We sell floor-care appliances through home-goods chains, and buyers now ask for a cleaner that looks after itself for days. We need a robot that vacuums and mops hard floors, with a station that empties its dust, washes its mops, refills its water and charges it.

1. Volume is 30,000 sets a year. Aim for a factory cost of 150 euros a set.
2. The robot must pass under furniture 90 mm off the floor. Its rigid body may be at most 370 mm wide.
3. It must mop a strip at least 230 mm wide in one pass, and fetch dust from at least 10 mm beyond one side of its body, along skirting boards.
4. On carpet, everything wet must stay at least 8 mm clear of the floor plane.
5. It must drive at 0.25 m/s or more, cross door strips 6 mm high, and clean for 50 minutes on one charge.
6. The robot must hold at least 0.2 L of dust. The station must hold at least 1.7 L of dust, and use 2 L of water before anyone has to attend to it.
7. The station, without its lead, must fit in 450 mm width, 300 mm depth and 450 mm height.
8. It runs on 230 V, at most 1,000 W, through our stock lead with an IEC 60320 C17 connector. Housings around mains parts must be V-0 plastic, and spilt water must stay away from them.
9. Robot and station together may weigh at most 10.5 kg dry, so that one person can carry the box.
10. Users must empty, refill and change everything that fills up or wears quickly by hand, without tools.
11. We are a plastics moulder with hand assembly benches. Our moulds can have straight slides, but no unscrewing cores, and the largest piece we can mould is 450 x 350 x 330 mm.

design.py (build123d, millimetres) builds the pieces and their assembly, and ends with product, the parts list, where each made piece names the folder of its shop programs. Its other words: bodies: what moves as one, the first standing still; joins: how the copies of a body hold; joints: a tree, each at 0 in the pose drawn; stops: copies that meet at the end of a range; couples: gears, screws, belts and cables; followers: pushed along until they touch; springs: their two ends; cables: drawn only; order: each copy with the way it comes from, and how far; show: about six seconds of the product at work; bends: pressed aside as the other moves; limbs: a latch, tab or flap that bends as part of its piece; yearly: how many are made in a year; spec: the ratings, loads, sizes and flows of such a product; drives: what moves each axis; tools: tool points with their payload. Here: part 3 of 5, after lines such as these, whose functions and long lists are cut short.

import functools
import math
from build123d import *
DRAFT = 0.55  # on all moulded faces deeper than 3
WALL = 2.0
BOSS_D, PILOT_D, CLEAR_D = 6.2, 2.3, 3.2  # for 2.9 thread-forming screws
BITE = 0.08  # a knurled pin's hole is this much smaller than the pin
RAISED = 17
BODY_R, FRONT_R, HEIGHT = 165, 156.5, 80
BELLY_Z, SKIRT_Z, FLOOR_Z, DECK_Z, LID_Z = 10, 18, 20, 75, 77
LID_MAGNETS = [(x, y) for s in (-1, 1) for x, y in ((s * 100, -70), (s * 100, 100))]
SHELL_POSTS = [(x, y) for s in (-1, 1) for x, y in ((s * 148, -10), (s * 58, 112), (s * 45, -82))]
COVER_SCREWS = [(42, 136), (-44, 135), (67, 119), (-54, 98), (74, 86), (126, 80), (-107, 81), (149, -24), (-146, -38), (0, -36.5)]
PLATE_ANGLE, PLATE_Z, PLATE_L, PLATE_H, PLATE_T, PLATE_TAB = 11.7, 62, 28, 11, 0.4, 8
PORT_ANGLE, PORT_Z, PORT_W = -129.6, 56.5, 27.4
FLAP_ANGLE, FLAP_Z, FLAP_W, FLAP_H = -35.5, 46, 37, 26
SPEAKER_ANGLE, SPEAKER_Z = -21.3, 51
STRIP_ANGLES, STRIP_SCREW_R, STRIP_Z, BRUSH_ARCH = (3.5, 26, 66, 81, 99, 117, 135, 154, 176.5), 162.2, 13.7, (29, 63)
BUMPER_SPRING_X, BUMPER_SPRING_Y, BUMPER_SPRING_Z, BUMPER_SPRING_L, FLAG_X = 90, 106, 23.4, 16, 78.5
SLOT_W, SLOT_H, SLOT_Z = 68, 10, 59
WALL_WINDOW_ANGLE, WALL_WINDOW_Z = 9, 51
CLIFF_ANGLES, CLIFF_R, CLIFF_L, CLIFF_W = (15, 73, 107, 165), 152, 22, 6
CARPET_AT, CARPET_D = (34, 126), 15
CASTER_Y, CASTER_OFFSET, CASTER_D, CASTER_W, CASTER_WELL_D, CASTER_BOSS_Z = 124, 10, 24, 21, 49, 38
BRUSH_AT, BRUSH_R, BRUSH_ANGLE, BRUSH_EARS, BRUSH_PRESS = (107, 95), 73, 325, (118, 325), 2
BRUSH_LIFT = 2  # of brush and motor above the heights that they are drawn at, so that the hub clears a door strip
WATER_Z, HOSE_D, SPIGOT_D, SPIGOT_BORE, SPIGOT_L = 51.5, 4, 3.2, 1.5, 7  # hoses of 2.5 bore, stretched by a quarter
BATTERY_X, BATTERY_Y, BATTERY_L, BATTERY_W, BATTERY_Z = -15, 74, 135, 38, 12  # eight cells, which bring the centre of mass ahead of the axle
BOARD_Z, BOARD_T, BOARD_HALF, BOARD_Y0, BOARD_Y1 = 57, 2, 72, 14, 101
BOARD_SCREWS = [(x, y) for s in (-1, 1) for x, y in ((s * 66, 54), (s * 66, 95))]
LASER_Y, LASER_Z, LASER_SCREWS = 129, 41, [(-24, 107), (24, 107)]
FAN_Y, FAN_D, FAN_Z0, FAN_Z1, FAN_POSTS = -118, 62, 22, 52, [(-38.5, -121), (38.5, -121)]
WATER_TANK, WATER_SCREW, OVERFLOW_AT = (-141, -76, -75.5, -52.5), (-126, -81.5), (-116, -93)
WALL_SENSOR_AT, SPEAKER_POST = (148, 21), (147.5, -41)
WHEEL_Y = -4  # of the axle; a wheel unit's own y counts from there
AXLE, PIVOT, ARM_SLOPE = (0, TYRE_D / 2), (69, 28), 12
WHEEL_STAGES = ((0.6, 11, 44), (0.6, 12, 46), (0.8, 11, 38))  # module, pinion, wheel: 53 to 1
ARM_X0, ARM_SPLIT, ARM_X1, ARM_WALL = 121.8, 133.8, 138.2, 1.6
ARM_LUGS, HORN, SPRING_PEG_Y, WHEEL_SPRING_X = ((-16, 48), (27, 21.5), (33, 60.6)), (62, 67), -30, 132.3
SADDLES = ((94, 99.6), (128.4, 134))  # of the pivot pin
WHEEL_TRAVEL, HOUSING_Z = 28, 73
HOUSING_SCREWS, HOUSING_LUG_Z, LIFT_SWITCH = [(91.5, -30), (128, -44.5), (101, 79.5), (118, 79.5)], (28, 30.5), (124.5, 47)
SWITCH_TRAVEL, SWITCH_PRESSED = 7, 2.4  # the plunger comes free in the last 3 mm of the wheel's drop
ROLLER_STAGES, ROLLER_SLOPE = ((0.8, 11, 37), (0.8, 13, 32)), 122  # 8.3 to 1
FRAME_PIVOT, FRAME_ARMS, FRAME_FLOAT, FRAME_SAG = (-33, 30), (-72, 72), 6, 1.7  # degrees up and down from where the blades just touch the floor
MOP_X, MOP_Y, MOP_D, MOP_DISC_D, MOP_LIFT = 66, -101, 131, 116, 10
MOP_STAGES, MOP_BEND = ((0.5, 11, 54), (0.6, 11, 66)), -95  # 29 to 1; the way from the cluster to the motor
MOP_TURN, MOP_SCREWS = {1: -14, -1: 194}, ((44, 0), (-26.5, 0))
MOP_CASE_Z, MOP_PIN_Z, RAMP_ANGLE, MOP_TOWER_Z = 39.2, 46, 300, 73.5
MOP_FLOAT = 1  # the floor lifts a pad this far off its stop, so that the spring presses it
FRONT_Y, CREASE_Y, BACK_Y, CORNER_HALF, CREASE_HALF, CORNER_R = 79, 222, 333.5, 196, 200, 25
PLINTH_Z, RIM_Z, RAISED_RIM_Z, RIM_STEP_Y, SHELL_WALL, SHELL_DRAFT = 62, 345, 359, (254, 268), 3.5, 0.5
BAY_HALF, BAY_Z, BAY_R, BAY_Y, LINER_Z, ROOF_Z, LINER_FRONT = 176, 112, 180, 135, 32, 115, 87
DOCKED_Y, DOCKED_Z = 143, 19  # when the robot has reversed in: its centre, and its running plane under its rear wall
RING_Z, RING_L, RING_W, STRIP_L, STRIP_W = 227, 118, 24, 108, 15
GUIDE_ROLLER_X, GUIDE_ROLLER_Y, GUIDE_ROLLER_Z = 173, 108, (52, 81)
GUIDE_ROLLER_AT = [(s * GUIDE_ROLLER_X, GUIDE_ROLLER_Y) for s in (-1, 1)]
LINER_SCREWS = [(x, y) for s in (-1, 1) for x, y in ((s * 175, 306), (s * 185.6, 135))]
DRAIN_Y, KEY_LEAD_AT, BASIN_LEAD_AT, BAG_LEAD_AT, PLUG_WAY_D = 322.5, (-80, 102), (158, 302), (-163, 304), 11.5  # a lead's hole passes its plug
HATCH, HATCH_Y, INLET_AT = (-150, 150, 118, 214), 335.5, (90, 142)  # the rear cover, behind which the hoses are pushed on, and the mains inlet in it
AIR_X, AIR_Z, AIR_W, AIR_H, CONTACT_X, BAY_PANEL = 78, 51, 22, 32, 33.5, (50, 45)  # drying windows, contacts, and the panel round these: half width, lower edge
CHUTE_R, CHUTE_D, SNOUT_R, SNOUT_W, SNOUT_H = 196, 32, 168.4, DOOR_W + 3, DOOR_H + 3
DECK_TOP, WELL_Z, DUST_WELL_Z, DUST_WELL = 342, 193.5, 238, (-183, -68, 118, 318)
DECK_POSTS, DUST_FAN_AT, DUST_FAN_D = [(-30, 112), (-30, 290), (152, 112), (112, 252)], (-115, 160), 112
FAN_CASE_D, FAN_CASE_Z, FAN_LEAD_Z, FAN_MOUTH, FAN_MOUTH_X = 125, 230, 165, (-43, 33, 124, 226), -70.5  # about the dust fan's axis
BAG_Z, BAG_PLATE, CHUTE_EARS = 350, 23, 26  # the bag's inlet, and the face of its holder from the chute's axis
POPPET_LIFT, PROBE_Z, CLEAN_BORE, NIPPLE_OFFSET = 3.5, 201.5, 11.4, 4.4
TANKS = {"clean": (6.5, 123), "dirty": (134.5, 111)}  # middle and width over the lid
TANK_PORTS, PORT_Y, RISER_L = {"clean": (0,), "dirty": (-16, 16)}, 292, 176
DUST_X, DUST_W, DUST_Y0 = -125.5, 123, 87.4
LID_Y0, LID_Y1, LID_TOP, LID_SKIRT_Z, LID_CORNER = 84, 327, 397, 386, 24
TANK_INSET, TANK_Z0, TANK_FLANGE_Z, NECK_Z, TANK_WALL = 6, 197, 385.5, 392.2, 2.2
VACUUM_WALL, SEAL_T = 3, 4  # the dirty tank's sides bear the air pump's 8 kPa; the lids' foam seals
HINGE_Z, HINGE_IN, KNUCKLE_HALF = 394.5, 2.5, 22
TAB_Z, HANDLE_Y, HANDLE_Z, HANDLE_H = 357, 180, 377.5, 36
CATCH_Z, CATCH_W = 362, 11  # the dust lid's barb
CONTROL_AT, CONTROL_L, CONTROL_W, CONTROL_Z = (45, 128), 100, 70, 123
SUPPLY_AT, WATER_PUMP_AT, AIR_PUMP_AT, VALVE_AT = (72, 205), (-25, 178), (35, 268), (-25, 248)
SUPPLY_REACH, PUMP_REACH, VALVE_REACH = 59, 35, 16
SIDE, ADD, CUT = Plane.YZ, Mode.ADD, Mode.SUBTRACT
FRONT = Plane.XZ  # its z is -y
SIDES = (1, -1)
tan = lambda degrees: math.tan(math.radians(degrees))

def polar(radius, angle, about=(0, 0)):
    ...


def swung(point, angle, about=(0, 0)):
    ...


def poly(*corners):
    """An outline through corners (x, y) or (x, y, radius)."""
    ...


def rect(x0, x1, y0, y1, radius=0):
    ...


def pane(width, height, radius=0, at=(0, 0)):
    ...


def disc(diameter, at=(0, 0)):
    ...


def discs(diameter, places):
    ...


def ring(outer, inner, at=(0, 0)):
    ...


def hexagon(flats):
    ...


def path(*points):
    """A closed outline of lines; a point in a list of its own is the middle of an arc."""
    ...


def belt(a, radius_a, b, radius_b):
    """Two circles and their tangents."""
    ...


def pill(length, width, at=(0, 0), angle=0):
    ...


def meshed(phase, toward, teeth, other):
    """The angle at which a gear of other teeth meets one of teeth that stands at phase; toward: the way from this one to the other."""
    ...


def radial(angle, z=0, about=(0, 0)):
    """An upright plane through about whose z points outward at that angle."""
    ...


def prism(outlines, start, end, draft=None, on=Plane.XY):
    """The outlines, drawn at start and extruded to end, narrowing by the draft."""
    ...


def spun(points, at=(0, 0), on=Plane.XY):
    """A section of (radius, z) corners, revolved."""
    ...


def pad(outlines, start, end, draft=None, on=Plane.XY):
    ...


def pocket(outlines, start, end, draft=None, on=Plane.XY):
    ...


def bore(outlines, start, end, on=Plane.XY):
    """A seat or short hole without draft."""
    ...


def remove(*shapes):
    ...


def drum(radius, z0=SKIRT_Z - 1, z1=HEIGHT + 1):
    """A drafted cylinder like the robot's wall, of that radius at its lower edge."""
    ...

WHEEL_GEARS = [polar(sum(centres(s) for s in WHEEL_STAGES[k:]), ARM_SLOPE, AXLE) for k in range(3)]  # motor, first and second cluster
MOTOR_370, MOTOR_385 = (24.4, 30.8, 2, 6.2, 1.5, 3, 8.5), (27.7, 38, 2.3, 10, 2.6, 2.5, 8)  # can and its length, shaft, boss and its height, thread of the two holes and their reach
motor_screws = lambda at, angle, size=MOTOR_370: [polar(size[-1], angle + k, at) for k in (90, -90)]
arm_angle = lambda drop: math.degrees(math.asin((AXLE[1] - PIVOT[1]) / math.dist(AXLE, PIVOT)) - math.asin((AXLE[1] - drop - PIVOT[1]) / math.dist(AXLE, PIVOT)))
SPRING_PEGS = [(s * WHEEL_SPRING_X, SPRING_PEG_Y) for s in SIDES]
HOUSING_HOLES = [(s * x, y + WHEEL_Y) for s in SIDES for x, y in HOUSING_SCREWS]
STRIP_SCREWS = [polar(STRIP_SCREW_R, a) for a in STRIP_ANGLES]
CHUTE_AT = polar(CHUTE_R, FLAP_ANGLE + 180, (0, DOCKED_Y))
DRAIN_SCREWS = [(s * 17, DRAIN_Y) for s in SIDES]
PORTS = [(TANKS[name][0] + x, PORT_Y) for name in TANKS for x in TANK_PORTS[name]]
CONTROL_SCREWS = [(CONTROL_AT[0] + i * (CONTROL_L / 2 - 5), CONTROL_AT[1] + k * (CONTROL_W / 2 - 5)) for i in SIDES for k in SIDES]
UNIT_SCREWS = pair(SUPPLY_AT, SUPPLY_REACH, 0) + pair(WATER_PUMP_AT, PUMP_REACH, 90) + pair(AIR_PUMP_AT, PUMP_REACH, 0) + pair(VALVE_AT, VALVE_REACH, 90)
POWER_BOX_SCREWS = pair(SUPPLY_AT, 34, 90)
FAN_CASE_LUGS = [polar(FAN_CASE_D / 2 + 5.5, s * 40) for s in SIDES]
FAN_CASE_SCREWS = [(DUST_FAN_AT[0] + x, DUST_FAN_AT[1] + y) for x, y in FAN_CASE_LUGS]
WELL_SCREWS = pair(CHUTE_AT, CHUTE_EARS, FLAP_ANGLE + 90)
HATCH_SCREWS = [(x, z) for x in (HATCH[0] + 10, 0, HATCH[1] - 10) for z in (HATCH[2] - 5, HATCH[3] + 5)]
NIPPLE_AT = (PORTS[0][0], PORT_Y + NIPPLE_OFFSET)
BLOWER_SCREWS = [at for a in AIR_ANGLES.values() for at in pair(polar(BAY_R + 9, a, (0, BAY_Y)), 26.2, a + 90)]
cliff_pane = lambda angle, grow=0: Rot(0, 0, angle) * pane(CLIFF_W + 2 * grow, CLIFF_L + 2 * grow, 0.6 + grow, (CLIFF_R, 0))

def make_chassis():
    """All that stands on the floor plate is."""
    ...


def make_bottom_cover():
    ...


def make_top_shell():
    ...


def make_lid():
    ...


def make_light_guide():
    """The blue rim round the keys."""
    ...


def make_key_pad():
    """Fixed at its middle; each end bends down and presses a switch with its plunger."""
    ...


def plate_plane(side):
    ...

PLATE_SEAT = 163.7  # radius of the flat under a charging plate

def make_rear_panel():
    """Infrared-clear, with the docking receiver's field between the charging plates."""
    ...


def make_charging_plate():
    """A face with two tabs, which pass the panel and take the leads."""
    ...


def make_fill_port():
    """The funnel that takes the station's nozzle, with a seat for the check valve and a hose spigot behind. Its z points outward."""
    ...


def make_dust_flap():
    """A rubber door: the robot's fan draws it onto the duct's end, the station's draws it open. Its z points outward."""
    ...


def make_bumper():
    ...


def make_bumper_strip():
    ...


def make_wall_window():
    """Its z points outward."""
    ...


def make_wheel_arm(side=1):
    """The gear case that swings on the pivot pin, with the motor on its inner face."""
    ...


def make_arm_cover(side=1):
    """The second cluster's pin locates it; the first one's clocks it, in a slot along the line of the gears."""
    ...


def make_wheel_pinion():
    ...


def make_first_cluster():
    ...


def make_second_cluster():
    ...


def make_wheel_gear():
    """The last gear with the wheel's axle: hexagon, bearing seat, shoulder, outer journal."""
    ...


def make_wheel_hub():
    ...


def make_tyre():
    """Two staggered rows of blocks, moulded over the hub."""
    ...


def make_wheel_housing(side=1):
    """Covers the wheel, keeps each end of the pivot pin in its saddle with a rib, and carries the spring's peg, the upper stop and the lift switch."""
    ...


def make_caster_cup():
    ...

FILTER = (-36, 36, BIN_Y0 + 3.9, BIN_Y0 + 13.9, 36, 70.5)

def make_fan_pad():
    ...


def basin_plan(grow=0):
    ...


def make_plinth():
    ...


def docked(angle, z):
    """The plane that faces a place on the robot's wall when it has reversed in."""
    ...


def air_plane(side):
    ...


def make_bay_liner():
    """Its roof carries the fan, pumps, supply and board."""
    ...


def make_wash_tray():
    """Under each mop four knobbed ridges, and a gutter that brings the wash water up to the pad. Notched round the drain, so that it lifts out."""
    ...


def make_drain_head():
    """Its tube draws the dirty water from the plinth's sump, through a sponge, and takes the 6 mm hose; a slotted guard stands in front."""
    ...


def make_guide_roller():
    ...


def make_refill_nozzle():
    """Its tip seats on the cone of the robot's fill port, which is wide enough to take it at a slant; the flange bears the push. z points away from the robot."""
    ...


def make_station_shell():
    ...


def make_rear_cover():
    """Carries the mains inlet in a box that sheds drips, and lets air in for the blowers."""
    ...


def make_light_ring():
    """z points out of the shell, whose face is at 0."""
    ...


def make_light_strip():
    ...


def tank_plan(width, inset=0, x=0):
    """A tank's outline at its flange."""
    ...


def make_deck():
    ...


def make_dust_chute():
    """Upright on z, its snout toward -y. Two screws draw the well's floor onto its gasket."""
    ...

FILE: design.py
def make_bag_holder():
    """Leads the dirt up to the top of the bag's side; the bag's collar slides down behind its lips, into a light barrier. Its mouth points toward -y."""
    with BuildPart() as holder:
        foot, top, face = DUST_WELL_Z + 9.2, BAG_Z + 17, BAG_PLATE
        add(spun([(0, foot), (17.1, foot), (16, top), (0, top + 0.3)]))
        pad(disc(28, (0, BAG_Z)), 0, face - 1, -DRAFT, FRONT)
        for side in SIDES:
            add(prism(rect(-face - 1, WALL + 0.2 - face, BAG_Z - 35, BAG_Z + 22), 0, side * 26, None, SIDE) & prism(rect(-30, 30, -face, 0), foot, top + 10, 0))
        pocket(disc(30.1), foot, top - WALL)
        pocket(disc(24.4, (0, BAG_Z)), face, 2, None, FRONT)
        bore([rect(s * 20.8, s * 24.5, BAG_Z - 18.2, BAG_Z + 12.2) for s in SIDES] + [rect(-3.05, 3.05, BAG_Z - 33, BAG_Z - 21.9)], face - 3, face + 1, FRONT)
        pad([rect(s * 24.5, s * 26, BAG_Z - 28, BAG_Z + 18) + rect(s * 10, s * 26, BAG_Z - 28, BAG_Z - 26.4) for s in SIDES], face, face + 2.3, None, FRONT)
        pad([rect(s * 21, s * 26, BAG_Z - 18, BAG_Z + 12) for s in SIDES], face + 2.3, face + 3.8, None, FRONT)
    return holder.part


def make_fan_case():
    """Stands over the dust fan, and leads its air through a filter to the shell's vent."""
    with BuildPart() as case:
        y0, y1, z0, z1 = FAN_MOUTH
        pad(disc(FAN_CASE_D), ROOF_Z, FAN_CASE_Z)
        pad(rect(y0, y1, z0, z1, 4), FAN_MOUTH_X, -40, -DRAFT, SIDE)
        pad([belt(at, 3.6, (at[0] * 0.93, at[1] * 0.93), 3.6) for at in FAN_CASE_LUGS], CONTROL_Z, CONTROL_Z + WALL)
        pocket(disc(FAN_CASE_D - 2 * WALL), ROOF_Z, FAN_CASE_Z - WALL)
        pocket(rect(y0 + 1.8, y1 - 1.8, z0 + 1.8, z1 - 1.8, 2.2), FAN_MOUTH_X, -30, None, SIDE)
        bore([disc(DUST_FAN_D + 0.6)], FAN_CASE_Z - 3, FAN_CASE_Z + 1)
        bore(discs(CLEAR_D, FAN_CASE_LUGS), CONTROL_Z - 1, CONTROL_Z + 3)
        bore(disc(5.6, (0, FAN_LEAD_Z)), 55, 65, SIDE)
    return case.part


def make_snout_gasket():
    with BuildPart() as foam:
        pad(pane(SNOUT_W + 7, SNOUT_H + 7, 4) - pane(SNOUT_W, SNOUT_H, 1.2), 0, 6, 0)
    return foam.part


def make_dust_fan_ring():
    with BuildPart() as foam:
        pad(ring(100, 70), 0, 3)
    return foam.part


def make_power_box():
    """Covers the mains parts."""
    with BuildPart() as box:
        pad(pane(136, 58, 4), 0, 46)
        pocket(pane(132, 54, 2), 0, 44)
        for side in SIDES:
            pad(belt((0, side * 34), 3.6, (0, side * 31), 3.6), CONTROL_Z - ROOF_Z, CONTROL_Z - ROOF_Z + WALL)
        bore(discs(CLEAR_D, [(0, -34), (0, 34)]), 7, 11)
        bore([pill(26, 9, (s * 46, 0), 90) for s in SIDES], 43, 47)
    return box.part


def make_port_seal():
    """The tank stands on its lip; a hose goes into its tail."""
    with BuildPart() as seal:
        add(spun([(2.6, -14), (4.4, -14), (4.6, -2.2), (4.6, 0), (8, 0), (8, 1), (6, 1.7), (2.6, 1.7)]))
    return seal.part


def make_clean_port_seal():
    """The clean tank stands on it, and squeezes it from 1.6 to 1.3."""
    with BuildPart() as seal:
        pad(ring(22, 14), 0, 1.6)
    return seal.part


# ================================================================ station: containers
def knuckles(on_flange):
    """The fixed half of a lid's hinge, behind the rim."""
    y = LID_Y1 - HINGE_IN
    pad(rect(-KNUCKLE_HALF, KNUCKLE_HALF, LID_Y1 - TANK_INSET - 1, y + 2.2), on_flange - 1, on_flange + 1)
    pad(path((y - 2.2, on_flange), (y + 2.2, on_flange), (y + 2.1, HINGE_Z), [(y, HINGE_Z + 2.1)], (y - 2.1, HINGE_Z)), -KNUCKLE_HALF, KNUCKLE_HALF, 0, SIDE)
    for side in SIDES:
        bore(disc(2 - BITE, (y, HINGE_Z)), side * (KNUCKLE_HALF - 8), side * (KNUCKLE_HALF + 1), SIDE)


def cheeks(plan, y, way):
    """The lid's half of a hinge at y: a thick edge, notched for the knuckle and cored for the pins. way: 1 at the rear, -1 at the front."""
    pad(plan & rect(-100, 100, *sorted((y - way * 2.7, y + way * 2.3))), HINGE_Z - 2.7, HINGE_Z + 0.5, 0)
    bore(rect(-KNUCKLE_HALF - 0.3, KNUCKLE_HALF + 0.3, *sorted((y - way * 2.9, y + way * 9))), LID_SKIRT_Z - 1, LID_TOP + 1)
    for side in SIDES:
        pocket(disc(2.1, (y, HINGE_Z)), side * KNUCKLE_HALF, side * 70, -0.5, SIDE)


def make_tank(name="clean"):
    width, rim = TANKS[name][1], NECK_Z - 0.3 * (name == "dirty")  # the vacuum draws the dirty tank's lid down further
    with BuildPart() as tank:
        pad(tank_plan(width), TANK_FLANGE_Z, TANK_Z0)
        pad(tank_plan(width), TANK_FLANGE_Z, rim)
        pad(rect(-14, 14, LID_Y0 + 2.8, LID_Y0 + TANK_INSET + 1), TANK_FLANGE_Z - 1, TANK_FLANGE_Z + 1)  # the latch's ledge
        knuckles(TANK_FLANGE_Z)
        for side in SIDES:
            pad(disc(8.4, (HANDLE_Y, HANDLE_Z)), side * (width / 2 - TANK_INSET - 1), side * (width / 2 + 0.3), None, SIDE)
            bore(disc(4 - BITE, (HANDLE_Y, HANDLE_Z)), side * (width / 2 + 0.3), side * (width / 2 - 4.6), SIDE)
        pocket(tank_plan(width, TANK_WALL if name == "clean" else VACUUM_WALL), NECK_Z, TANK_Z0 + TANK_WALL)
        if name == "clean":
            bore(pane(3, 8, 0, (KNUCKLE_HALF + 6, LID_Y1 - TANK_INSET)), NECK_Z, NECK_Z - 2.8)  # lets air in as the pump draws
        else:
            pocket(tank_plan(width, 2), rim, rim - 2, 30)  # leads the lid's spigot in
        # ports and hollows in the floor
        ports = [(x, PORT_Y) for x in TANK_PORTS[name]]
        hollows = [(x - TANKS[name][0], y) for x, y in DECK_POSTS if abs(x - TANKS[name][0]) < width / 2]
        pad(discs(12, hollows), TANK_Z0 + TANK_WALL, TANK_Z0 + 3.8)
        bore(discs(8, hollows), TANK_Z0, TANK_Z0 + 1.8)
        way = CLEAN_BORE if name == "clean" else 5.5
        pad(discs(way + 3.44, ports), TANK_Z0 + TANK_WALL, TANK_Z0 + 11)
        pocket(discs(way, ports), TANK_Z0, TANK_Z0 + 12)
    return tank.part


def lid_plan(width, inset=0):
    return rect(-width / 2 + inset, width / 2 - inset, LID_Y0 + inset, LID_Y1 - inset, LID_CORNER - inset)


def make_tank_lid(name="clean"):
    width = TANKS[name][1]
    with BuildPart() as lid:
        pad(lid_plan(width), LID_SKIRT_Z, LID_TOP)
        fillet(lid.edges().group_by(Axis.Z)[-1], 0.8)
        pocket(lid_plan(width, 2.1), LID_SKIRT_Z, LID_TOP - 2.2)
        bore(poly((300, LID_SKIRT_Z - 1), (312, HINGE_Z - 2.7), (340, HINGE_Z - 2.7), (340, LID_SKIRT_Z - 1)), -70, 70, SIDE)  # room to open
        cheeks(lid_plan(width, 1), LID_Y0 + HINGE_IN, -1)
        cheeks(lid_plan(width, 1), LID_Y1 - HINGE_IN, 1)
        if name == "dirty":  # a spigot, braced across, props the tank's rim against the vacuum
            inset = VACUUM_WALL + 0.4
            pad(tank_plan(width, inset) - tank_plan(width, inset + 1.8), LID_TOP - 2.2, LID_SKIRT_Z + 0.5, 1)
            pad([pane(width - 2 * (TANK_INSET + inset + 1), 1.4, 0, (0, y)) for y in range(126, 300, 40)], LID_TOP - 2.2, LID_SKIRT_Z + 1.5)
    return lid.part


def make_lid_seal(name="clean"):
    with BuildPart() as seal:
        outer, inner = (0, 5) if name == "clean" else (-0.7, VACUUM_WALL + 0.3)
        pad(tank_plan(TANKS[name][1], outer) - tank_plan(TANKS[name][1], inner), 0, SEAL_T, 0)
    return seal.part


def tab_outline(top):
    return poly((-KNUCKLE_HALF, TAB_Z, 10), (KNUCKLE_HALF, TAB_Z, 10), (KNUCKLE_HALF, top), (-KNUCKLE_HALF, top))


def make_latch():
    with BuildPart() as latch:
        y = LID_Y0 + HINGE_IN
        pad(tab_outline(HINGE_Z), -y, -y + 2.2, None, FRONT)
        pad(disc(4.4, (y, HINGE_Z)), -KNUCKLE_HALF, KNUCKLE_HALF, 0, SIDE)
        pad(poly((y - 1, TANK_FLANGE_Z - 3.6), (y + 3.3, TANK_FLANGE_Z - 3.4), (y + 3.3, TANK_FLANGE_Z - 2.7), (y + 1, TANK_FLANGE_Z - 1.05), (y - 1, TANK_FLANGE_Z - 1.05)), -12, 12, 0, SIDE)
        for side in SIDES:
            bore(disc(2 - BITE, (y, HINGE_Z)), side * (KNUCKLE_HALF - 8), side * (KNUCKLE_HALF + 1), SIDE)
    return latch.part


def make_handle(name="clean"):
    """A bail that folds round the back of its tank."""
    half = TANKS[name][1] / 2
    with BuildPart() as handle:
        hoop = lambda gap: poly((-half - gap, 150), (half + gap, 150), (half + gap, LID_Y1 + 1.4 + gap, LID_CORNER - 1 + gap), (-half - gap, LID_Y1 + 1.4 + gap, LID_CORNER - 1 + gap))
        for way in SIDES:
            pad(hoop(3.4) - hoop(0.6), HANDLE_Z, HANDLE_Z + way * HANDLE_H / 2)
        top = HANDLE_Z + HANDLE_H / 2
        pad(path((-30, top - 0.5), (30, top - 0.5), [(0, top + 2.5)]), -LID_Y1 - 2.2, -LID_Y1 - 4.6, None, FRONT)  # the grip's hump
        tip = path((HANDLE_Y, HANDLE_Z + HANDLE_H / 2 + 0.02), [(HANDLE_Y - HANDLE_H / 2, HANDLE_Z)], (HANDLE_Y, HANDLE_Z - HANDLE_H / 2 - 0.02), (140, HANDLE_Z - 25), (140, HANDLE_Z + 25))
        bore(tip, -70, 70, SIDE)
        bore(disc(4.2, (HANDLE_Y, HANDLE_Z)), -70, 70, SIDE)
        for side in SIDES:  # the pins' heads lie flush, and keep the legs on
            bore(disc(7.4, (HANDLE_Y, HANDLE_Z)), side * (half + 2.5), side * 70, SIDE)
    return handle.part


def dust_plan(inset=0, rear=LID_Y1 - TANK_INSET - 0.4):
    return rect(-DUST_W / 2 + inset, DUST_W / 2 - inset, DUST_Y0 + inset, rear - inset, 19 - inset)


def dust_mouth(grow=0):
    return rect(-53 - grow, 53 + grow, 124 - grow, 311.6 + grow, 10 + grow)


def catch_recess(grow=0):
    return rect(-CATCH_W / 2 - 1 - grow, CATCH_W / 2 + 1 + grow, CATCH_Z - 4.5 - grow, CATCH_Z + 0.1 + grow)


def catch_slot():
    """Lets the cavity reach the barb"""
    return prism(rect(-CATCH_W / 2 - 0.5, CATCH_W / 2 + 0.5, DUST_Y0 - 1, DUST_Y0 + 1.5), LID_TOP, CATCH_Z)


def make_dust_box():
    """Stands on the deck over the bag's well; the key strip lies on its front shelf."""
    with BuildPart() as box:
        pad(dust_plan(), TANK_FLANGE_Z, DECK_TOP)
        pad(dust_plan(), TANK_FLANGE_Z, HINGE_Z)
        knuckles(TANK_FLANGE_Z)
        pocket(dust_plan(2.4), DECK_TOP, NECK_Z - 2.6)
        bore(dust_plan(1.8), HINGE_Z, NECK_Z - 0.4)
        # a tube keeps the key strip's lead out of the suction room; the catch's recess
        lead = (KEY_LEAD_AT[0] - DUST_X, KEY_LEAD_AT[1])
        pad(disc(PLUG_WAY_D + 5, lead), NECK_Z - 2.6, DECK_TOP)
        pocket(disc(PLUG_WAY_D + 1.2, lead), DECK_TOP, NECK_Z - 2.6)
        bore([dust_mouth(), disc(PLUG_WAY_D, lead)], NECK_Z - 2.7, NECK_Z)
        bore(catch_recess(), 1 - DUST_Y0, -DUST_Y0 - 1.4, FRONT)
        remove(spun([(0, HINGE_Z - 8), (5, HINGE_Z - 5), (9, HINGE_Z + 1), (0, HINGE_Z + 1)], (-DUST_W / 2 - 7.6, 140)))  # finger notch
    return box.part


def make_dust_lid():
    with BuildPart() as lid:
        plan = dust_plan(0, LID_Y1 + 1.5)
        pad(plan, HINGE_Z + 0.1, LID_TOP)
        fillet(lid.edges().group_by(Axis.Z)[-1], 0.8)
        pad(rect(-KNUCKLE_HALF, KNUCKLE_HALF, DUST_Y0 - 3, DUST_Y0 + 3), HINGE_Z + 0.1, LID_TOP)
        add(prism(rect(-KNUCKLE_HALF, KNUCKLE_HALF, DUST_Y0 - 3, DUST_Y0 - 0.2), HINGE_Z + 0.1, TAB_Z) & prism(tab_outline(LID_TOP), -80, -90, 0, FRONT))
        remove(catch_slot())
        pad(poly((DUST_Y0 - 0.9, CATCH_Z - 3.5), (DUST_Y0 - 0.5, CATCH_Z - 3.5), (DUST_Y0 + 1.1, CATCH_Z - 0.7), (DUST_Y0 + 1.1, CATCH_Z), (DUST_Y0 - 0.9, CATCH_Z)), -CATCH_W / 2, CATCH_W / 2, 0, SIDE)
        # ribs against the fan's 20 kPa
        pad([pane(1.5, 177, 0, (s * 47, 216)) for s in SIDES] + [pane(94, 1.5, 0, (0, y)) for y in range(131, 302, 34)], HINGE_Z + 0.1, HINGE_Z - 14)
        pad(rect(-KNUCKLE_HALF - 12, KNUCKLE_HALF + 12, LID_Y1 - 0.4, LID_Y1 + 1.4), HINGE_Z + 0.5, HINGE_Z - 3.6)  # heel: meets the box when the lid stands open
        cheeks(rect(-KNUCKLE_HALF - 12, KNUCKLE_HALF + 12, 300, 340), LID_Y1 - HINGE_IN, 1)
        bore(discs(1.8, [(x, 97) for x in (-12, -4, 4, 12)]), HINGE_Z, LID_TOP + 1)  # the lamps
        bore(ring(16, 13.6, (42, 105)), LID_TOP, LID_TOP - 0.3)  # the key
    return lid.part


def make_dust_seal():
    with BuildPart() as seal:
        pad(dust_mouth(5) - dust_mouth(), 0, 4, 0)
    return seal.part


def make_riser():
    """Takes air or dirty water from a port to above the water line."""
    with BuildPart() as tube:
        pad(ring(11, 9), 0, RISER_L, 0)
    return tube.part


# ================================================================ boards and springs
def make_main_board():
    with BuildPart() as board:
        pad(rect(-BOARD_HALF, BOARD_HALF, BOARD_Y0, BOARD_Y1, 3), 0, BOARD_T)
        bore(discs(CLEAR_D, BOARD_SCREWS), 0, BOARD_T)
    return board.part


def make_station_board():
    with BuildPart() as board:
        pad(pane(CONTROL_L, CONTROL_W, 3, CONTROL_AT), 0, BOARD_T)
        bore(discs(CLEAR_D, CONTROL_SCREWS), 0, BOARD_T)
    return board.part


def coil(outer, wire, length):
    with BuildPart() as spring:
        pad(ring(outer, outer - 2 * wire), 0, length, 0)
    return spring.part


WHEEL_SPRING, BUMPER_SPRING, MOP_SPRING = (7, 0.8), (6, 0.4), (9, 0.55)  # outside, wire; the wheel's pulls with 14.5 N, which is 8 N at the tyre
HOOKED_HORN = swung(HORN, arm_angle(RAISED), PIVOT)
WHEEL_SPRING_L = math.dist(HOOKED_HORN, (SPRING_PEG_Y, HORN[1])) - 9
MOP_SPRING_L = MOP_TOWER_Z - 1.6 - MOP_PIN_Z - 3


def make_wheel_spring():
    return coil(*WHEEL_SPRING, WHEEL_SPRING_L)


def make_bumper_spring():
    return coil(*BUMPER_SPRING, BUMPER_SPRING_L)


def make_mop_spring():
    return coil(*MOP_SPRING, MOP_SPRING_L)


# ================================================================ bought parts, to their outer sizes
def solid(*sections, less=()):
    with BuildPart() as unit:
        add([s for section in sections for s in section.solids()])
        if less:
            remove(*less)
    return unit.part


block = lambda outlines, start, end, on=Plane.XY: prism(outlines, start, end, 0, on)


def make_screw(d=2.9, length=9.5):
    """Pan head with a cross recess; a thread-forming one ends in a point."""
    head, high, tip = {2.2: (4.2, 1.8, 0.8), 2.9: (5.5, 2.4, 0.8), 2.5: (5, 2.1, 0.12), 3: (5.6, 2.4, 0.12)}[d]
    shank = [(0, -length), (d / 2 - tip * d / 2, -length), (d / 2, -length + tip * d), (d / 2, 0)]
    cross = pane(head * 0.5, head * 0.12) + pane(head * 0.12, head * 0.5)
    return solid(spun(shank + [(head / 2, 0), (head / 2, high * 0.5), (head * 0.32, high), (0, high)]), less=[block(cross, high * 0.45, high + 1)])


def make_pin(d=2, length=16):
    return solid(spun([(0, 0), (d * 0.4, 0), (d / 2, d / 10), (d / 2, length - d / 10), (d * 0.4, length), (0, length)]))


def make_handle_pin():
    """Its z points outward from the tank's boss, whose face is at 0."""
    return solid(spun([(0, -4.9), (1.6, -4.9), (2, -4.5), (2, 2.3), (3.5, 2.3), (3.5, 3.1), (0, 3.1)]))


def make_round(outer=6, inner=0, height=3):
    """Magnets, bearing rings, the shaft seal."""
    return solid(block(ring(outer, inner) if inner else disc(outer), 0, height))


def make_clip():
    return solid(block(ring(9, 4) - rect(-1.65, 1.65, 0, 5), 0, 0.7))


def make_motor(size=MOTOR_370, encoder=False):
    """Shaft along +z from the face; two tapped holes on y."""
    d, length, shaft, boss, high, thread, _ = size
    back = [block(disc(19), -length - 1.4, -length)] if encoder else []
    return solid(block(disc(d), -length, 0), block(disc(boss), 0, high), *back, less=[block(disc(shaft + 0.1), -length - 3, high), block(discs(thread, motor_screws((0, 0), 0, size)), -4, 0)])


def make_motor_shaft(out=5.6, size=MOTOR_370, encoder=False):
    _, length, shaft, *_ = size
    return solid(block(disc(shaft), -length - 3.8 * encoder, out), *([block(disc(13), -length - 3.8, -length - 1.8)] if encoder else []))


def make_fill_valve():
    """A duckbill that opens toward -z."""
    return solid(spun([(2.6, 158), (4.65, 158), (4.65, 156.5), (3, 156.5), (0.9, 153.4), (0.1, 153.4), (2.2, 156.5)]))


def make_brush_motor():
    ears = [belt(polar(17.5, a), 3.4, polar(9, a), 5) for a in BRUSH_EARS]
    return solid(block(disc(26), FLOOR_Z, 36), block(disc(24.4), 36, 54), block(ears, 29, 31), block(disc(11), 15, FLOOR_Z),
                 less=[block(disc(6.1), 14, 34), block(discs(CLEAR_D, [polar(17.5, a) for a in BRUSH_EARS]), 28, 32)])


def make_brush_shaft():
    return solid(block(disc(6), 14.2, 33.9), block(hexagon(4.95), 8.6, 14.2))


def make_bristles():
    tip = -BRUSH_PRESS - BRUSH_LIFT
    return solid(block(poly((38, 3.4), (48, 3.4), (53, 1.5 - BRUSH_LIFT), (BRUSH_R, tip), (BRUSH_R, tip + 1.4), (53, 2.9 - BRUSH_LIFT), (49, 4.8), (38, 4.8)), -2.4, 2.4, FRONT))


def make_mop_pad():
    """Microfibre loops on a backing, with a fringe round the rim."""
    fringe = lambda count, reach, turn: poly(*(polar(r - 1.8 * (k % 3 == 1) * (r > 60), (k + turn + f) * 360 / count) for k in range(count) for r, f in ((58.6, 0), (reach, 0.2), (reach, 0.65), (58.6, 0.85))))
    tufts = [pane(3.4, 3.4, 0, polar(r, 360 * (k + r / 9) / r)) for r in range(7, 56, 8) for k in range(r)]
    return solid(block(fringe(70, MOP_D / 2, 0), 1.2, 3.2), block(fringe(70, MOP_D / 2 - 0.8, 0.5), 3.2, 5), block(fringe(70, MOP_D / 2 - 2, 0.1) - disc(MOP_DISC_D + 0.4), 5, 7), block(tufts, -MOP_FLOAT, 1.2))


def make_fan():
    return solid(block(disc(FAN_D), FAN_Z0, FAN_Z1), block(rect(-19, 19, -38, 0), FAN_Z0 + 1.5, FAN_Z0 + 20),
                 less=[block(disc(FAN_D - 3), FAN_Z0 + 8, FAN_Z1 - 1.5), block(disc(30), 40, 60), block(rect(-17.5, 17.5, -40, 0), FAN_Z0 + 8, FAN_Z0 + 18.5), block(disc(3.1), FAN_Z0 + 2, 40)])


def make_impeller(d=48, z0=FAN_Z0 + 8.3, z1=FAN_Z1 - 1.8):
    blades = [Rot(0, 0, 40 * k) * poly((d * 0.2, 0), (d * 0.46, d * 0.16), (d * 0.45, d * 0.19), (d * 0.19, d * 0.03)) for k in range(9)]
    return solid(block(disc(3), z0 - 6.2, z0), block(disc(d), z0, z0 + 1.5), block(blades, z0 + 1.5, z1))


def make_laser():
    """Base with its motor, and the cover with its window."""
    ears = [belt((x, y - LASER_Y), 3.6, (0, 0), 12) for x, y in LASER_SCREWS]
    return solid(block(disc(42), LASER_Z, 70), block(ears, LASER_Z, LASER_Z + WALL),
                 less=[block(disc(39), 52, 68.5), block(rect(-17, 17, 0, 25), SLOT_Z - 5, SLOT_Z + 5), block(disc(6.1), 44, 53), block(discs(CLEAR_D, [(x, y - LASER_Y) for x, y in LASER_SCREWS]), 40, 45)])


def make_laser_head():
    return solid(block(disc(6), 44.1, 52.2), block(disc(35), 52.2, 54), block(pane(24, 16, 2), 54, 68.3), block(discs(7, [(-6, SLOT_Z), (6, SLOT_Z)]), -8, -13, FRONT))


def make_battery():
    return solid(block(pane(BATTERY_W, BATTERY_W, 9, (0, BATTERY_W / 2)), -BATTERY_L / 2, BATTERY_L / 2, SIDE))


def make_cliff_sensor():
    return solid(block(cliff_pane(0), SKIRT_Z - WALL, 28))


def make_light_barrier():
    return solid(block(pane(10, 6), FLOOR_Z, 31), less=[block(pane(3, 7), 24.5, 32)])


def make_lift_switch():
    return solid(block(pane(6, 13), -9, 0), less=[block(pane(3.1, 1.3), -10, -8.5), block(pane(4.1, 2.3), -8.5, SWITCH_TRAVEL - 7.5)])


def make_switch_plunger():
    collar = SWITCH_PRESSED - 8.5
    return solid(block(pane(3, 1.2), collar - 9.3, collar), block(pane(4, 2.2), collar, collar + 1))


def make_wall_sensor():
    return solid(block(rect(3.6, 8, -5, 10), 0, 19), block(belt((0, 0), 3.4, (5, 0), 2.8), 0, WALL), less=[block(disc(CLEAR_D), -1, 3)])


def make_speaker():
    on = radial(SPEAKER_ANGLE, SPEAKER_Z)
    return solid(block(pane(20, 20, 3), 153, 160, on), block(belt(SPEAKER_POST, 3.4, polar(156, SPEAKER_ANGLE + 1.5), 2.8), LASER_Z, LASER_Z + WALL), less=[block(disc(CLEAR_D, SPEAKER_POST), 40, 45)])


def make_dock_receiver():
    return solid(block(pane(22, 10, 0, (0, PLATE_Z)), 156, 170, FRONT) & drum(BODY_R - 3.75))


PUMP_SPIGOTS = [(-5, 0), (5, -4), (5, 4)]  # inlet and both outlets


def make_drip_pump():
    return solid(block(disc(20), FLOOR_Z, 50), block(discs(SPIGOT_D, PUMP_SPIGOTS), 50, 50 + SPIGOT_L))


def make_filter():
    x0, x1, y0, y1, z0, z1 = FILTER
    pleats = [poly((x, y1 + 0.1), (x + 1.5, y0 + 2), (x + 3, y1 + 0.1)) for x in range(x0 + 2, x1 - 4, 4)]
    return solid(block(rect(x0 + 0.3, x1 - 0.3, y0, y1), z0, z1), less=[block(pleats, z0 + 2, z1 - 2)])


def footed(body, reach):
    """A unit with a foot plate, whose two holes lie on x."""
    return solid(body, block(pill(2 * reach + 8, 12), 0, WALL), less=[block(discs(CLEAR_D, [(-reach, 0), (reach, 0)]), -1, 3)])


def make_pump():
    return footed(solid(block(disc(27, (0, 15)), -30, 30, SIDE), block(discs(4.6, [(22, -6), (22, 6)]), 20, 36)), PUMP_REACH)


def make_valve():
    return footed(solid(block(pane(22, 20, 2), 1, 26), block(discs(4.6, [(-7, 0), (0, 0), (7, 0)]), 26, 33)), VALVE_REACH)


def make_hose_tee():
    """Stretched over the valve's wash port."""
    return solid(block(disc(7), 0, 8), block(pill(15, 7), 8, 13), block(discs(4.6, [(-4, 0), (4, 0)]), 13, 19), less=[block(disc(4.2), 0, 10)])


def make_supply():
    return footed(block(pane(108, 48, 2), 0, 27), SUPPLY_REACH)


def make_dust_fan():
    z0, z1 = ROOF_Z + WALL, DUST_WELL_Z - WALL
    slots = [Rot(0, 0, 30 * k) * pane(20, 14, 0, (DUST_FAN_D / 2, 0)) for k in range(12)]
    return solid(block(disc(DUST_FAN_D), z0, z0 + 12), block(disc(78), z0, z1 - 44), block(disc(DUST_FAN_D), z1 - 44, z1),
                 less=[block(disc(DUST_FAN_D - 4), z1 - 26, z1 - 2), block(disc(44), z1 - 3, z1), block(disc(3.1), z1 - 32, z1), block(slots, z1 - 24, z1 - 12)])


def make_blower():
    """z points away from the bay."""
    casing = block(pane(44, 46, 4, (0, LINER_Z + 2.4 + 23 - AIR_Z)), BAY_R + 3, BAY_R + 16)
    body = solid(casing, block(pane(AIR_W - 0.2, AIR_H - 0.4, 1), BAY_R - 0.5, BAY_R + 3), less=[block(pane(AIR_W - 3, AIR_H - 3), BAY_R - 1, BAY_R + 12)])
    foot = Plane((0, LINER_Z + 10.4 - AIR_Z, BAY_R + 9), x_dir=(1, 0, 0), z_dir=(0, 1, 0))
    return solid(body, block(pill(60, 7), 0, WALL, foot), less=[block(discs(CLEAR_D, [(-26.2, 0), (26.2, 0)]), -1, 3, foot)])


def make_contact():
    return solid(block(pane(14, 8, 1), 0, 12), block(pill(9, 4), 12, 17.5))


def make_slab(width=24, height=10, thickness=8, radius=2):
    """Beacon, lamp strip, key strip, level sensor."""
    return solid(block(pane(width, height, radius), 0, thickness))


def make_mains_inlet():
    socket = poly((-12.2, -8.2), (12.2, -8.2), (12.2, 3.5), (7.5, 8.2), (-7.5, 8.2), (-12.2, 3.5))
    barbs = [poly((s * 9, -2.45), (s * 10.55, -2.45), (s * 9.7, -9), (s * 9, -9)) for s in SIDES]
    return solid(block(pane(27, 19.5, 1), -18, 0), block(pane(30.5, 22.5, 2), 0, 2), block(barbs, -5, 5, SIDE), less=[block(socket - pane(2, 4, 0, (-7, -2)) - pane(2, 4, 0, (7, -2)), -15, 2)])


def make_outlet_valve():
    """The cage with its strainer, over the tank's port."""
    socket = CLEAN_BORE / 2 + 1.75
    return solid(spun([(socket, 0), (12, 0), (12, 18.8), (1.25, 18.8), (1.25, 16.8), (10.5, 16.8), (10.5, 7.8), (socket, 7.8)]), less=[block(pane(7, 6, 0, (0, 12)), -13, 13, SIDE)])


def make_poppet():
    """Its spring shuts it on the tank's port, with its stem out of reach inside; in the well the deck's pin holds it open."""
    head = TANK_Z0 + 11 + POPPET_LIFT
    return solid(block(disc(2.4), PROBE_Z, head + 11), block(disc(CLEAN_BORE + 2.4), head, head + 1.5))


def make_hose_nipple():
    return solid(spun([(1.6, 2.2), (2.3, 2.2), (2.3, 0), (4, 0), (4, -1.5), (2.2, -1.5), (2.2, -7), (2.7, -7), (2, -11), (1.6, -11)]))

def make_grommet():
    hole = PLUG_WAY_D / 2 + 0.1
    return solid(spun([(1, -1.5), (hole + 1.2, -1.5), (hole + 1.2, 0), (hole, 0), (hole, 2.2), (hole + 1.2, 2.2), (hole + 1.2, 3.7), (1, 3.7)]))


def make_drain_filter():
    """Slit at the back, so that it pulls off the drain tube."""
    return solid(block(rect(-14.5, 14.5, 306, 328.5, 2), 3, 16), less=[block(disc(7, (0, DRAIN_Y)) + rect(-0.3, 0.3, DRAIN_Y, 330), 2, 17)])


def make_exhaust_filter():
    return solid(block(rect(*FAN_MOUTH, 4), FAN_MOUTH_X - 6, FAN_MOUTH_X, SIDE))


def make_float_valve():
    """Shuts the air pump's intake when the tank is full; the float hangs in the cage beside the riser."""
    cap = spun([(5.55, -8), (7.5, -8), (7.5, 10), (0, 10), (0, 8), (4.5, 8), (4.5, 0), (5.55, 0)])
    return solid(cap, block(disc(22, (0, -18)), -32, 10), block(pane(9, 6, 0, (0, -8)), 1, 10),
                 less=[block(disc(19, (0, -18)), -30.5, 8), block(pane(5, 12, 0, (0, -8)), 3, 8), block(pane(26, 4, 0, (0, -18)), -28, 0), block(disc(15, (0, -18)), -33, -30)])


def make_bag():
    """As it fills the well round its holder. Its card collar has a shutter, which closes as the bag is pulled."""
    (x0, x1, y0, y1), (x, y), low, top = DUST_WELL, CHUTE_AT, DUST_WELL_Z + 12, 378
    face = x + BAG_PLATE + 0.1
    plan = lambda inset: poly((x0 + 5 + inset, y0 + 9 + inset, 12 - inset), (x1 - 5 - inset, y0 + 9 + inset, 12 - inset), (x1 - 5 - inset, y1 - 9 - inset, 12 - inset),
                              (face + 7 + inset, y1 - 9 - inset, 12 - inset), (face + 7 + inset, y - 30 - inset), (x0 + 5 + inset, y - 30 - inset, 12 - inset))
    collar = block(rect(y - 24, y + 24, BAG_Z - 26.4, top, 3), face, face + 2, SIDE)
    return solid(block(plan(0), low, top), collar, block(disc(30, (y, BAG_Z)), face, face + 8, SIDE), less=[block(plan(1.5), low + 1.5, top - 1.5), block(disc(25, (y, BAG_Z)), face - 1, face + 9, SIDE)])


# ================================================================ placing
ROBOT = Pos(0, 0, RAISED)
WHEELS = ROBOT * Pos(0, WHEEL_Y)
FRAME = ROBOT * Pos(0, *FRAME_PIVOT) * Rot(-FRAME_SAG, 0, 0) * Pos(0, -FRAME_PIVOT[0], -FRAME_PIVOT[1])
ACROSS = FRAME * SIDE.location
DROP_ANGLE = arm_angle(RAISED)
ARM = WHEELS * SIDE.location * Pos(*PIVOT) * Rot(0, 0, DROP_ANGLE) * Pos(-PIVOT[0], -PIVOT[1])
FLIP = Rot(180, 0, 0)
SHELL_FACE = Plane((0, FRONT_Y + (RING_Z - PLINTH_Z) * tan(SHELL_DRAFT), RING_Z), x_dir=(1, 0, 0), z_dir=(0, -1, tan(SHELL_DRAFT))).location
BRUSH = ROBOT * Pos(*BRUSH_AT, BRUSH_LIFT)
CASTER = ROBOT * Pos(0, CASTER_Y)
MOP = {s: ROBOT * Pos(s * MOP_X, MOP_Y) * Rot(0, 0, MOP_TURN[s]) for s in SIDES}
SWITCH = {s: WHEELS * Pos(s * LIFT_SWITCH[0], LIFT_SWITCH[1], HOUSING_Z - ARM_WALL) for s in SIDES}
TANK = {name: Pos(x, 0) for name, (x, _) in TANKS.items()}
DIRTY_WELL_X = TANKS["dirty"][0] - TANKS["dirty"][1] / 2 + TANK_INSET - 2.4
FULL_MARK = Pos(DIRTY_WELL_X, 260, DECK_TOP - 2.5) * Rot(0, -DRAFT, 0) * Pos(0, 0, -17) * radial(180).location
CHUTE = Pos(*CHUTE_AT) * Rot(0, 0, FLAP_ANGLE + 90)
HOLDER = Pos(*CHUTE_AT) * Rot(0, 0, 90)
BASIN_EDGE = basin_plan(2.4).edges().sort_by_distance((150, 300))[0]
BASIN_ANGLE = math.degrees(math.atan(abs((BASIN_EDGE % 0).X / (BASIN_EDGE % 0).Y)))
BASIN_MARK = radial(BASIN_ANGLE, 3, tuple(BASIN_EDGE @ 0.5)[:2]).location * Rot(-DRAFT, 0, 0) * Pos(0, 9) * Rot(0, 0, 90)  # outside the basin's wall, 5 mm under the ramp's crest
REAR = Pos(0, HATCH_Y + 2.4) * Rot(-90, 0, 0)
HINGES = [(x, y) for x, _ in TANKS.values() for y in (LID_Y1 - HINGE_IN, LID_Y0 + HINGE_IN)] + [(DUST_X, LID_Y1 - HINGE_IN)]


def on_arm(side, at, out, phase=0):
    """A place on a wheel arm, out from the middle plane, with z pointing outward."""
    return ARM * Pos(*at, side * out) * Rot(0, 0, phase) * Rot(90 - 90 * side, 0, 0)


def on_roller(at, x, phase=0):
    return ACROSS * Pos(*at, x) * Rot(0, 0, phase)


def from_above(places, z, frame=ROBOT):
    return [frame * Pos(*at, z) for at in places]


def from_below(places, z, frame=ROBOT):
    return [frame * Pos(*at, z) * FLIP for at in places]


second_phase = meshed(0, ARM_SLOPE, *WHEEL_STAGES[2][:0:-1])
first_phase = meshed(second_phase, ARM_SLOPE, *WHEEL_STAGES[1][:0:-1])
pinion_phase = meshed(first_phase, ARM_SLOPE, *WHEEL_STAGES[0][:0:-1])
cluster_phase = meshed(0, ROLLER_SLOPE, *ROLLER_STAGES[1][:0:-1])
roller_pinion_phase = meshed(cluster_phase, ROLLER_SLOPE, *ROLLER_STAGES[0][:0:-1])
mop_cluster_phase = meshed(0, 0, *MOP_STAGES[1][:0:-1])
mop_pinion_phase = meshed(mop_cluster_phase, MOP_BEND, *MOP_STAGES[0][:0:-1])
spring_slope = math.degrees(math.atan2(HOOKED_HORN[1] - HORN[1], HOOKED_HORN[0] - SPRING_PEG_Y))

if __name__ == "__main__":
    def copies(piece, places):
        return [place * piece for place in places]

    screw, short_screw, long_screw, small_screw, m3 = make_screw(), make_screw(2.9, 6.5), make_screw(2.9, 13), make_screw(2.2, 6.5), make_screw(3, 5)
    arm_floor, stations = ARM_X0 + ARM_WALL, Pos()
    both = lambda at, out, phase=0: [on_arm(s, at, out, phase) for s in SIDES]
    mops = lambda place=Pos(): [MOP[s] * place for s in SIDES]
    assembly = Compound(children=[
        make_plinth(),  # Plinth-1
        make_bay_liner(),  # Bay liner-1
        make_wash_tray(),  # Wash tray-1
        make_drain_head(),  # Drain head-1
        make_station_shell(),  # Station shell-1
        make_rear_cover(),  # Rear cover-1
        *copies(screw, [REAR * Pos(x, -z) for x, z in HATCH_SCREWS]),  # Rear cover screw
        make_drain_filter(),  # Drain filter-1
        make_deck(),  # Deck-1
        SHELL_FACE * make_light_ring(),  # Light ring-1
        SHELL_FACE * make_light_strip(),  # Light strip-1
        SHELL_FACE * Pos(0, 0, -4) * make_slab(12, 100, 1.2),  # Lamp strip-1
        *copies(make_guide_roller(), from_above(GUIDE_ROLLER_AT, sum(GUIDE_ROLLER_Z) / 2, stations)),  # Guide roller
        *copies(make_pin(3, 40), from_above(GUIDE_ROLLER_AT, GUIDE_ROLLER_Z[0] - 5.5, stations)),  # Guide roller pin
        docked(PORT_ANGLE, PORT_Z).location * make_refill_nozzle(),  # Refill nozzle-1
        *copies(make_contact(), [Pos(s * CONTACT_X, 319.5, PLATE_Z + DOCKED_Z) * FRONT.location for s in SIDES]),  # Spring contact
        Pos(0, 320, PLATE_Z + DOCKED_Z) * FRONT.location * make_slab(),  # Beacon-1
        *copies(make_blower(), [air_plane(s).location for s in SIDES]),  # Drying blower
        CHUTE * make_dust_chute(),  # Dust chute-1
        docked(FLAP_ANGLE, FLAP_Z).location * Pos(0, 0, SNOUT_R - 6) * make_snout_gasket(),  # Snout gasket-1
        Pos(*CHUTE_AT, DUST_WELL_Z - WALL) * make_fan_pad(),  # Chute gasket-1
        Pos(*DUST_FAN_AT) * make_dust_fan(),  # Dust fan-1
        Pos(*DUST_FAN_AT) * make_impeller(96, DUST_WELL_Z - 27.7, DUST_WELL_Z - 4.3),  # Dust fan rotor-1
        *copies(make_dust_fan_ring(), [Pos(*DUST_FAN_AT, z - 0.5) for z in (ROOF_Z, DUST_WELL_Z - WALL)]),  # Dust fan ring
        Pos(*SUPPLY_AT, CONTROL_Z) * make_supply(),  # Power supply-1
        Pos(*SUPPLY_AT, ROOF_Z) * make_power_box(),  # Power box-1
        Pos(*WATER_PUMP_AT, CONTROL_Z) * Rot(0, 0, 90) * make_pump(),  # Water pump-1
        Pos(*AIR_PUMP_AT, CONTROL_Z) * make_pump(),  # Air pump-1
        Pos(*VALVE_AT, CONTROL_Z) * Rot(0, 0, 90) * make_valve(),  # Water valve-1
        Pos(VALVE_AT[0], VALVE_AT[1] + 7, CONTROL_Z + 27) * make_hose_tee(),  # Hose tee-1
        Pos(0, 0, CONTROL_Z) * make_station_board(),  # Station board-1
        Pos(INLET_AT[0], HATCH_Y + 2.4, INLET_AT[1]) * radial(90).location * make_mains_inlet(),  # Mains inlet-1
        *copies(make_port_seal(), from_above(PORTS[1:], WELL_Z + 2.2, stations)),  # Port seal
        Pos(*PORTS[0], WELL_Z + 2.2) * make_clean_port_seal(),  # Clean port seal-1
        Pos(*NIPPLE_AT, WELL_Z) * make_hose_nipple(),  # Hose nipple-1
        FULL_MARK * make_slab(14, 30, 5),  # Tank sensor-1
        Pos(TANKS["clean"][0], 230, WELL_Z) * FLIP * make_slab(14, 30, 5),  # Tank sensor-2
        BASIN_MARK * make_slab(14, 30, 5),  # Tank sensor-3
        Pos(*DUST_FAN_AT) * make_fan_case(),  # Fan case-1
        Pos(*DUST_FAN_AT) * make_exhaust_filter(),  # Exhaust filter-1
        *copies(screw, from_above(FAN_CASE_SCREWS, CONTROL_Z + WALL, stations)),  # Fan case screw
        Pos(*DUST_FAN_AT, DUST_WELL_Z + 2.2) * make_slab(52, 48, 8, 1),  # Motor filter-1
        *copies(screw, from_above(WELL_SCREWS, DUST_WELL_Z + 2.2, stations)),  # Well screw
        HOLDER * make_bag_holder(),  # Bag holder-1
        HOLDER * Pos(0, -BAG_PLATE - 1.1, BAG_Z - 33 - FLOOR_Z) * Rot(0, 0, 90) * make_light_barrier(),  # Bag sensor-1
        Pos(*BAG_LEAD_AT, DUST_WELL_Z) * make_grommet(),  # Grommet-1
        *copies(screw, from_above(LINER_SCREWS, LINER_Z + 2.4, stations)),  # Liner screw
        *copies(screw, from_above(DRAIN_SCREWS, LINER_Z + 2.4, stations)),  # Drain screw
        *copies(screw, from_below([CHUTE_AT], LINER_Z, stations)),  # Chute screw
        *copies(screw, from_above(BLOWER_SCREWS, LINER_Z + 12.4, stations)),  # Blower screw
        *copies(screw, from_above(UNIT_SCREWS, CONTROL_Z + WALL, stations)),  # Unit screw
        *copies(screw, from_above(POWER_BOX_SCREWS, CONTROL_Z + WALL, stations)),  # Power box screw
        *copies(screw, from_above(CONTROL_SCREWS, CONTROL_Z + BOARD_T, stations)),  # Station board screw
        *copies(screw, from_above(DECK_POSTS, WELL_Z + 2.2, stations)),  # Deck screw
        Pos(DUST_X, 0) * make_dust_box(),  # Dust box-1
        Pos(DUST_X, 0) * make_dust_lid(),  # Dust lid-1
        Pos(DUST_X, 0, NECK_Z - 0.4) * make_dust_seal(),  # Dust seal-1
        Pos(DUST_X, 102, NECK_Z - 0.4) * make_slab(100, 16, 2.4, 6),  # Key strip-1
        make_bag(),  # Dust bag-1
        TANK["clean"] * make_tank("clean"),  # Clean tank-1
        TANK["dirty"] * make_tank("dirty"),  # Dirty tank-1
        TANK["clean"] * make_tank_lid("clean"),  # Clean lid-1
        TANK["dirty"] * make_tank_lid("dirty"),  # Dirty lid-1
        TANK["clean"] * Pos(0, 0, LID_TOP - 2.2 - SEAL_T) * make_lid_seal("clean"),  # Clean seal-1
        TANK["dirty"] * Pos(0, 0, LID_TOP - 2.2 - SEAL_T) * make_lid_seal("dirty"),  # Dirty seal-1
        TANK["clean"] * make_handle("clean"),  # Clean handle-1
        TANK["dirty"] * make_handle("dirty"),  # Dirty handle-1
        *copies(make_handle_pin(), [Pos(x + s * (width / 2 + 0.3), HANDLE_Y, HANDLE_Z) * Rot(0, s * 90, 0) for x, width in TANKS.values() for s in SIDES]),  # Handle pin
        *copies(make_latch(), TANK.values()),  # Latch
        *copies(make_pin(), [Pos(x + s * KNUCKLE_HALF - 8, y, HINGE_Z) * Rot(0, 90, 0) for x, y in HINGES for s in SIDES]),  # Hinge pin
        Pos(*PORTS[0], TANK_Z0 + TANK_WALL) * make_outlet_valve(),  # Outlet valve-1
        Pos(*PORTS[0]) * make_poppet(),  # Outlet poppet-1
        *copies(make_riser(), from_above(PORTS[1:], TANK_Z0 + TANK_WALL, stations)),  # Riser
        Pos(*PORTS[2], TANK_Z0 + TANK_WALL + RISER_L) * make_float_valve(),  # Float valve-1

        ROBOT * make_chassis(),  # Chassis-1
        ROBOT * make_bottom_cover(),  # Bottom cover-1
        ROBOT * make_top_shell(),  # Top shell-1
        ROBOT * make_lid(),  # Lid-1
        ROBOT * make_light_guide(),  # Light guide-1
        ROBOT * make_key_pad(),  # Key pad-1
        ROBOT * make_rear_panel(),  # Rear panel-1
        *copies(make_charging_plate(), [ROBOT * plate_plane(s).location * Pos(0, 0, PLATE_SEAT) for s in SIDES]),  # Charging plate
        ROBOT * make_dock_receiver(),  # Dock receiver-1
        ROBOT * radial(PORT_ANGLE, PORT_Z).location * make_fill_port(),  # Fill port-1
        ROBOT * radial(PORT_ANGLE, PORT_Z).location * make_fill_valve(),  # Fill valve-1
        ROBOT * radial(FLAP_ANGLE, FLAP_Z).location * make_dust_flap(),  # Dust flap-1
        *copies(make_round(6, 0, 3), from_above(LID_MAGNETS, LID_Z - 3)),  # Shell magnet
        *copies(make_round(6, 0, 1), from_above(LID_MAGNETS, LID_Z)),  # Lid magnet
        *copies(screw, from_above(SHELL_POSTS, LID_Z - 2.8)),  # Shell screw
        *copies(screw, from_below(COVER_SCREWS, SKIRT_Z - WALL + 0.2)),  # Cover screw
        ROBOT * make_bumper(),  # Bumper-1
        ROBOT * make_bumper_strip(),  # Bumper strip-1
        ROBOT * radial(WALL_WINDOW_ANGLE, WALL_WINDOW_Z).location * make_wall_window(),  # Wall window-1
        *copies(make_screw(2.2, 9.5), from_below(STRIP_SCREWS, STRIP_Z + 1.2)),  # Strip screw
        *copies(make_bumper_spring(), [ROBOT * Pos(s * BUMPER_SPRING_X, BUMPER_SPRING_Y, BUMPER_SPRING_Z) * Rot(-90, 0, 0) for s in SIDES]),  # Bumper spring
        *copies(make_light_barrier(), from_above([(s * FLAG_X, 122) for s in SIDES], 0)),  # Bumper sensor
        *copies(make_cliff_sensor(), [ROBOT * Rot(0, 0, a) for a in CLIFF_ANGLES]),  # Cliff sensor
        ROBOT * Pos(*CARPET_AT, SKIRT_Z - 3.5) * make_round(CARPET_D, 0, 12),  # Carpet sensor-1
        ROBOT * Pos(*WALL_SENSOR_AT, LASER_Z) * make_wall_sensor(),  # Wall sensor-1
        ROBOT * make_speaker(),  # Speaker-1
        ROBOT * Pos(0, LASER_Y) * make_laser(),  # Laser-1
        ROBOT * Pos(0, LASER_Y) * make_laser_head(),  # Laser head-1
        *copies(screw, from_above(LASER_SCREWS + [WALL_SENSOR_AT, SPEAKER_POST, WATER_SCREW], LASER_Z + WALL)),  # Fitting screw
        ROBOT * Pos(BATTERY_X, BATTERY_Y, BATTERY_Z) * make_battery(),  # Battery-1
        ROBOT * Pos(0, 0, BOARD_Z) * make_main_board(),  # Main board-1
        *copies(screw, from_above(BOARD_SCREWS, BOARD_Z + BOARD_T)),  # Board screw

        ARM * make_wheel_arm(1),  # Right wheel arm-1
        ARM * make_wheel_arm(-1),  # Left wheel arm-1
        ARM * make_arm_cover(1),  # Right arm cover-1
        ARM * make_arm_cover(-1),  # Left arm cover-1
        WHEELS * make_wheel_housing(1),  # Right wheel housing-1
        WHEELS * make_wheel_housing(-1),  # Left wheel housing-1
        *copies(make_motor(encoder=True), both(WHEEL_GEARS[0], ARM_X0, ARM_SLOPE)),  # Wheel motor
        *copies(make_motor_shaft(encoder=True), both(WHEEL_GEARS[0], ARM_X0)),  # Wheel motor rotor
        *copies(m3, [on_arm(s, at, arm_floor) for s in SIDES for at in motor_screws(WHEEL_GEARS[0], ARM_SLOPE)]),  # Wheel motor screw
        *copies(make_wheel_pinion(), both(WHEEL_GEARS[0], 123.6, pinion_phase)),  # Wheel pinion
        *copies(make_first_cluster(), both(WHEEL_GEARS[1], 123.9, first_phase)),  # First cluster
        *copies(make_second_cluster(), both(WHEEL_GEARS[2], 127.3, second_phase)),  # Second cluster
        *copies(make_pin(), [on_arm(s, at, ARM_X0 + 0.2) for s in SIDES for at in WHEEL_GEARS[1:]]),  # Gear pin
        *copies(make_wheel_gear(), both(AXLE, 0)),  # Wheel gear
        *copies(make_round(16, 10.7, 5), both(AXLE, arm_floor - 5)),  # Wheel bearing
        *copies(make_round(10.6, 8, 5), both(AXLE, arm_floor - 5)),  # Wheel bearing ring
        *copies(make_wheel_hub(), both(AXLE, 0)),  # Wheel hub
        *copies(make_tyre(), both(AXLE, 0)),  # Tyre
        *copies(screw, [place * FLIP for place in both(AXLE, 108)]),  # Wheel screw
        *copies(small_screw, [on_arm(s, at, ARM_SPLIT + ARM_WALL) for s in SIDES for at in ARM_LUGS]),  # Arm screw
        *copies(make_pin(3, 40), both(PIVOT, SADDLES[0][0])),  # Arm pin
        *copies(make_wheel_spring(), [WHEELS * Pos(s * WHEEL_SPRING_X, SPRING_PEG_Y, HORN[1]) * Rot(spring_slope - 90, 0, 0) * Pos(0, 0, 3.2) for s in SIDES]),  # Wheel spring
        *copies(make_round(6, 2.7, 0.5), from_below(SPRING_PEGS, HORN[1] - 1, WHEELS)),  # Spring washer
        *copies(small_screw, from_below(SPRING_PEGS, HORN[1] - 1.5, WHEELS)),  # Spring screw
        *copies(make_lift_switch(), SWITCH.values()),  # Lift switch
        *copies(make_switch_plunger(), SWITCH.values()),  # Lift switch plunger
        *copies(screw, from_above(HOUSING_HOLES, HOUSING_LUG_Z[1])),  # Housing screw

        CASTER * make_caster_cup(),  # Caster cup-1
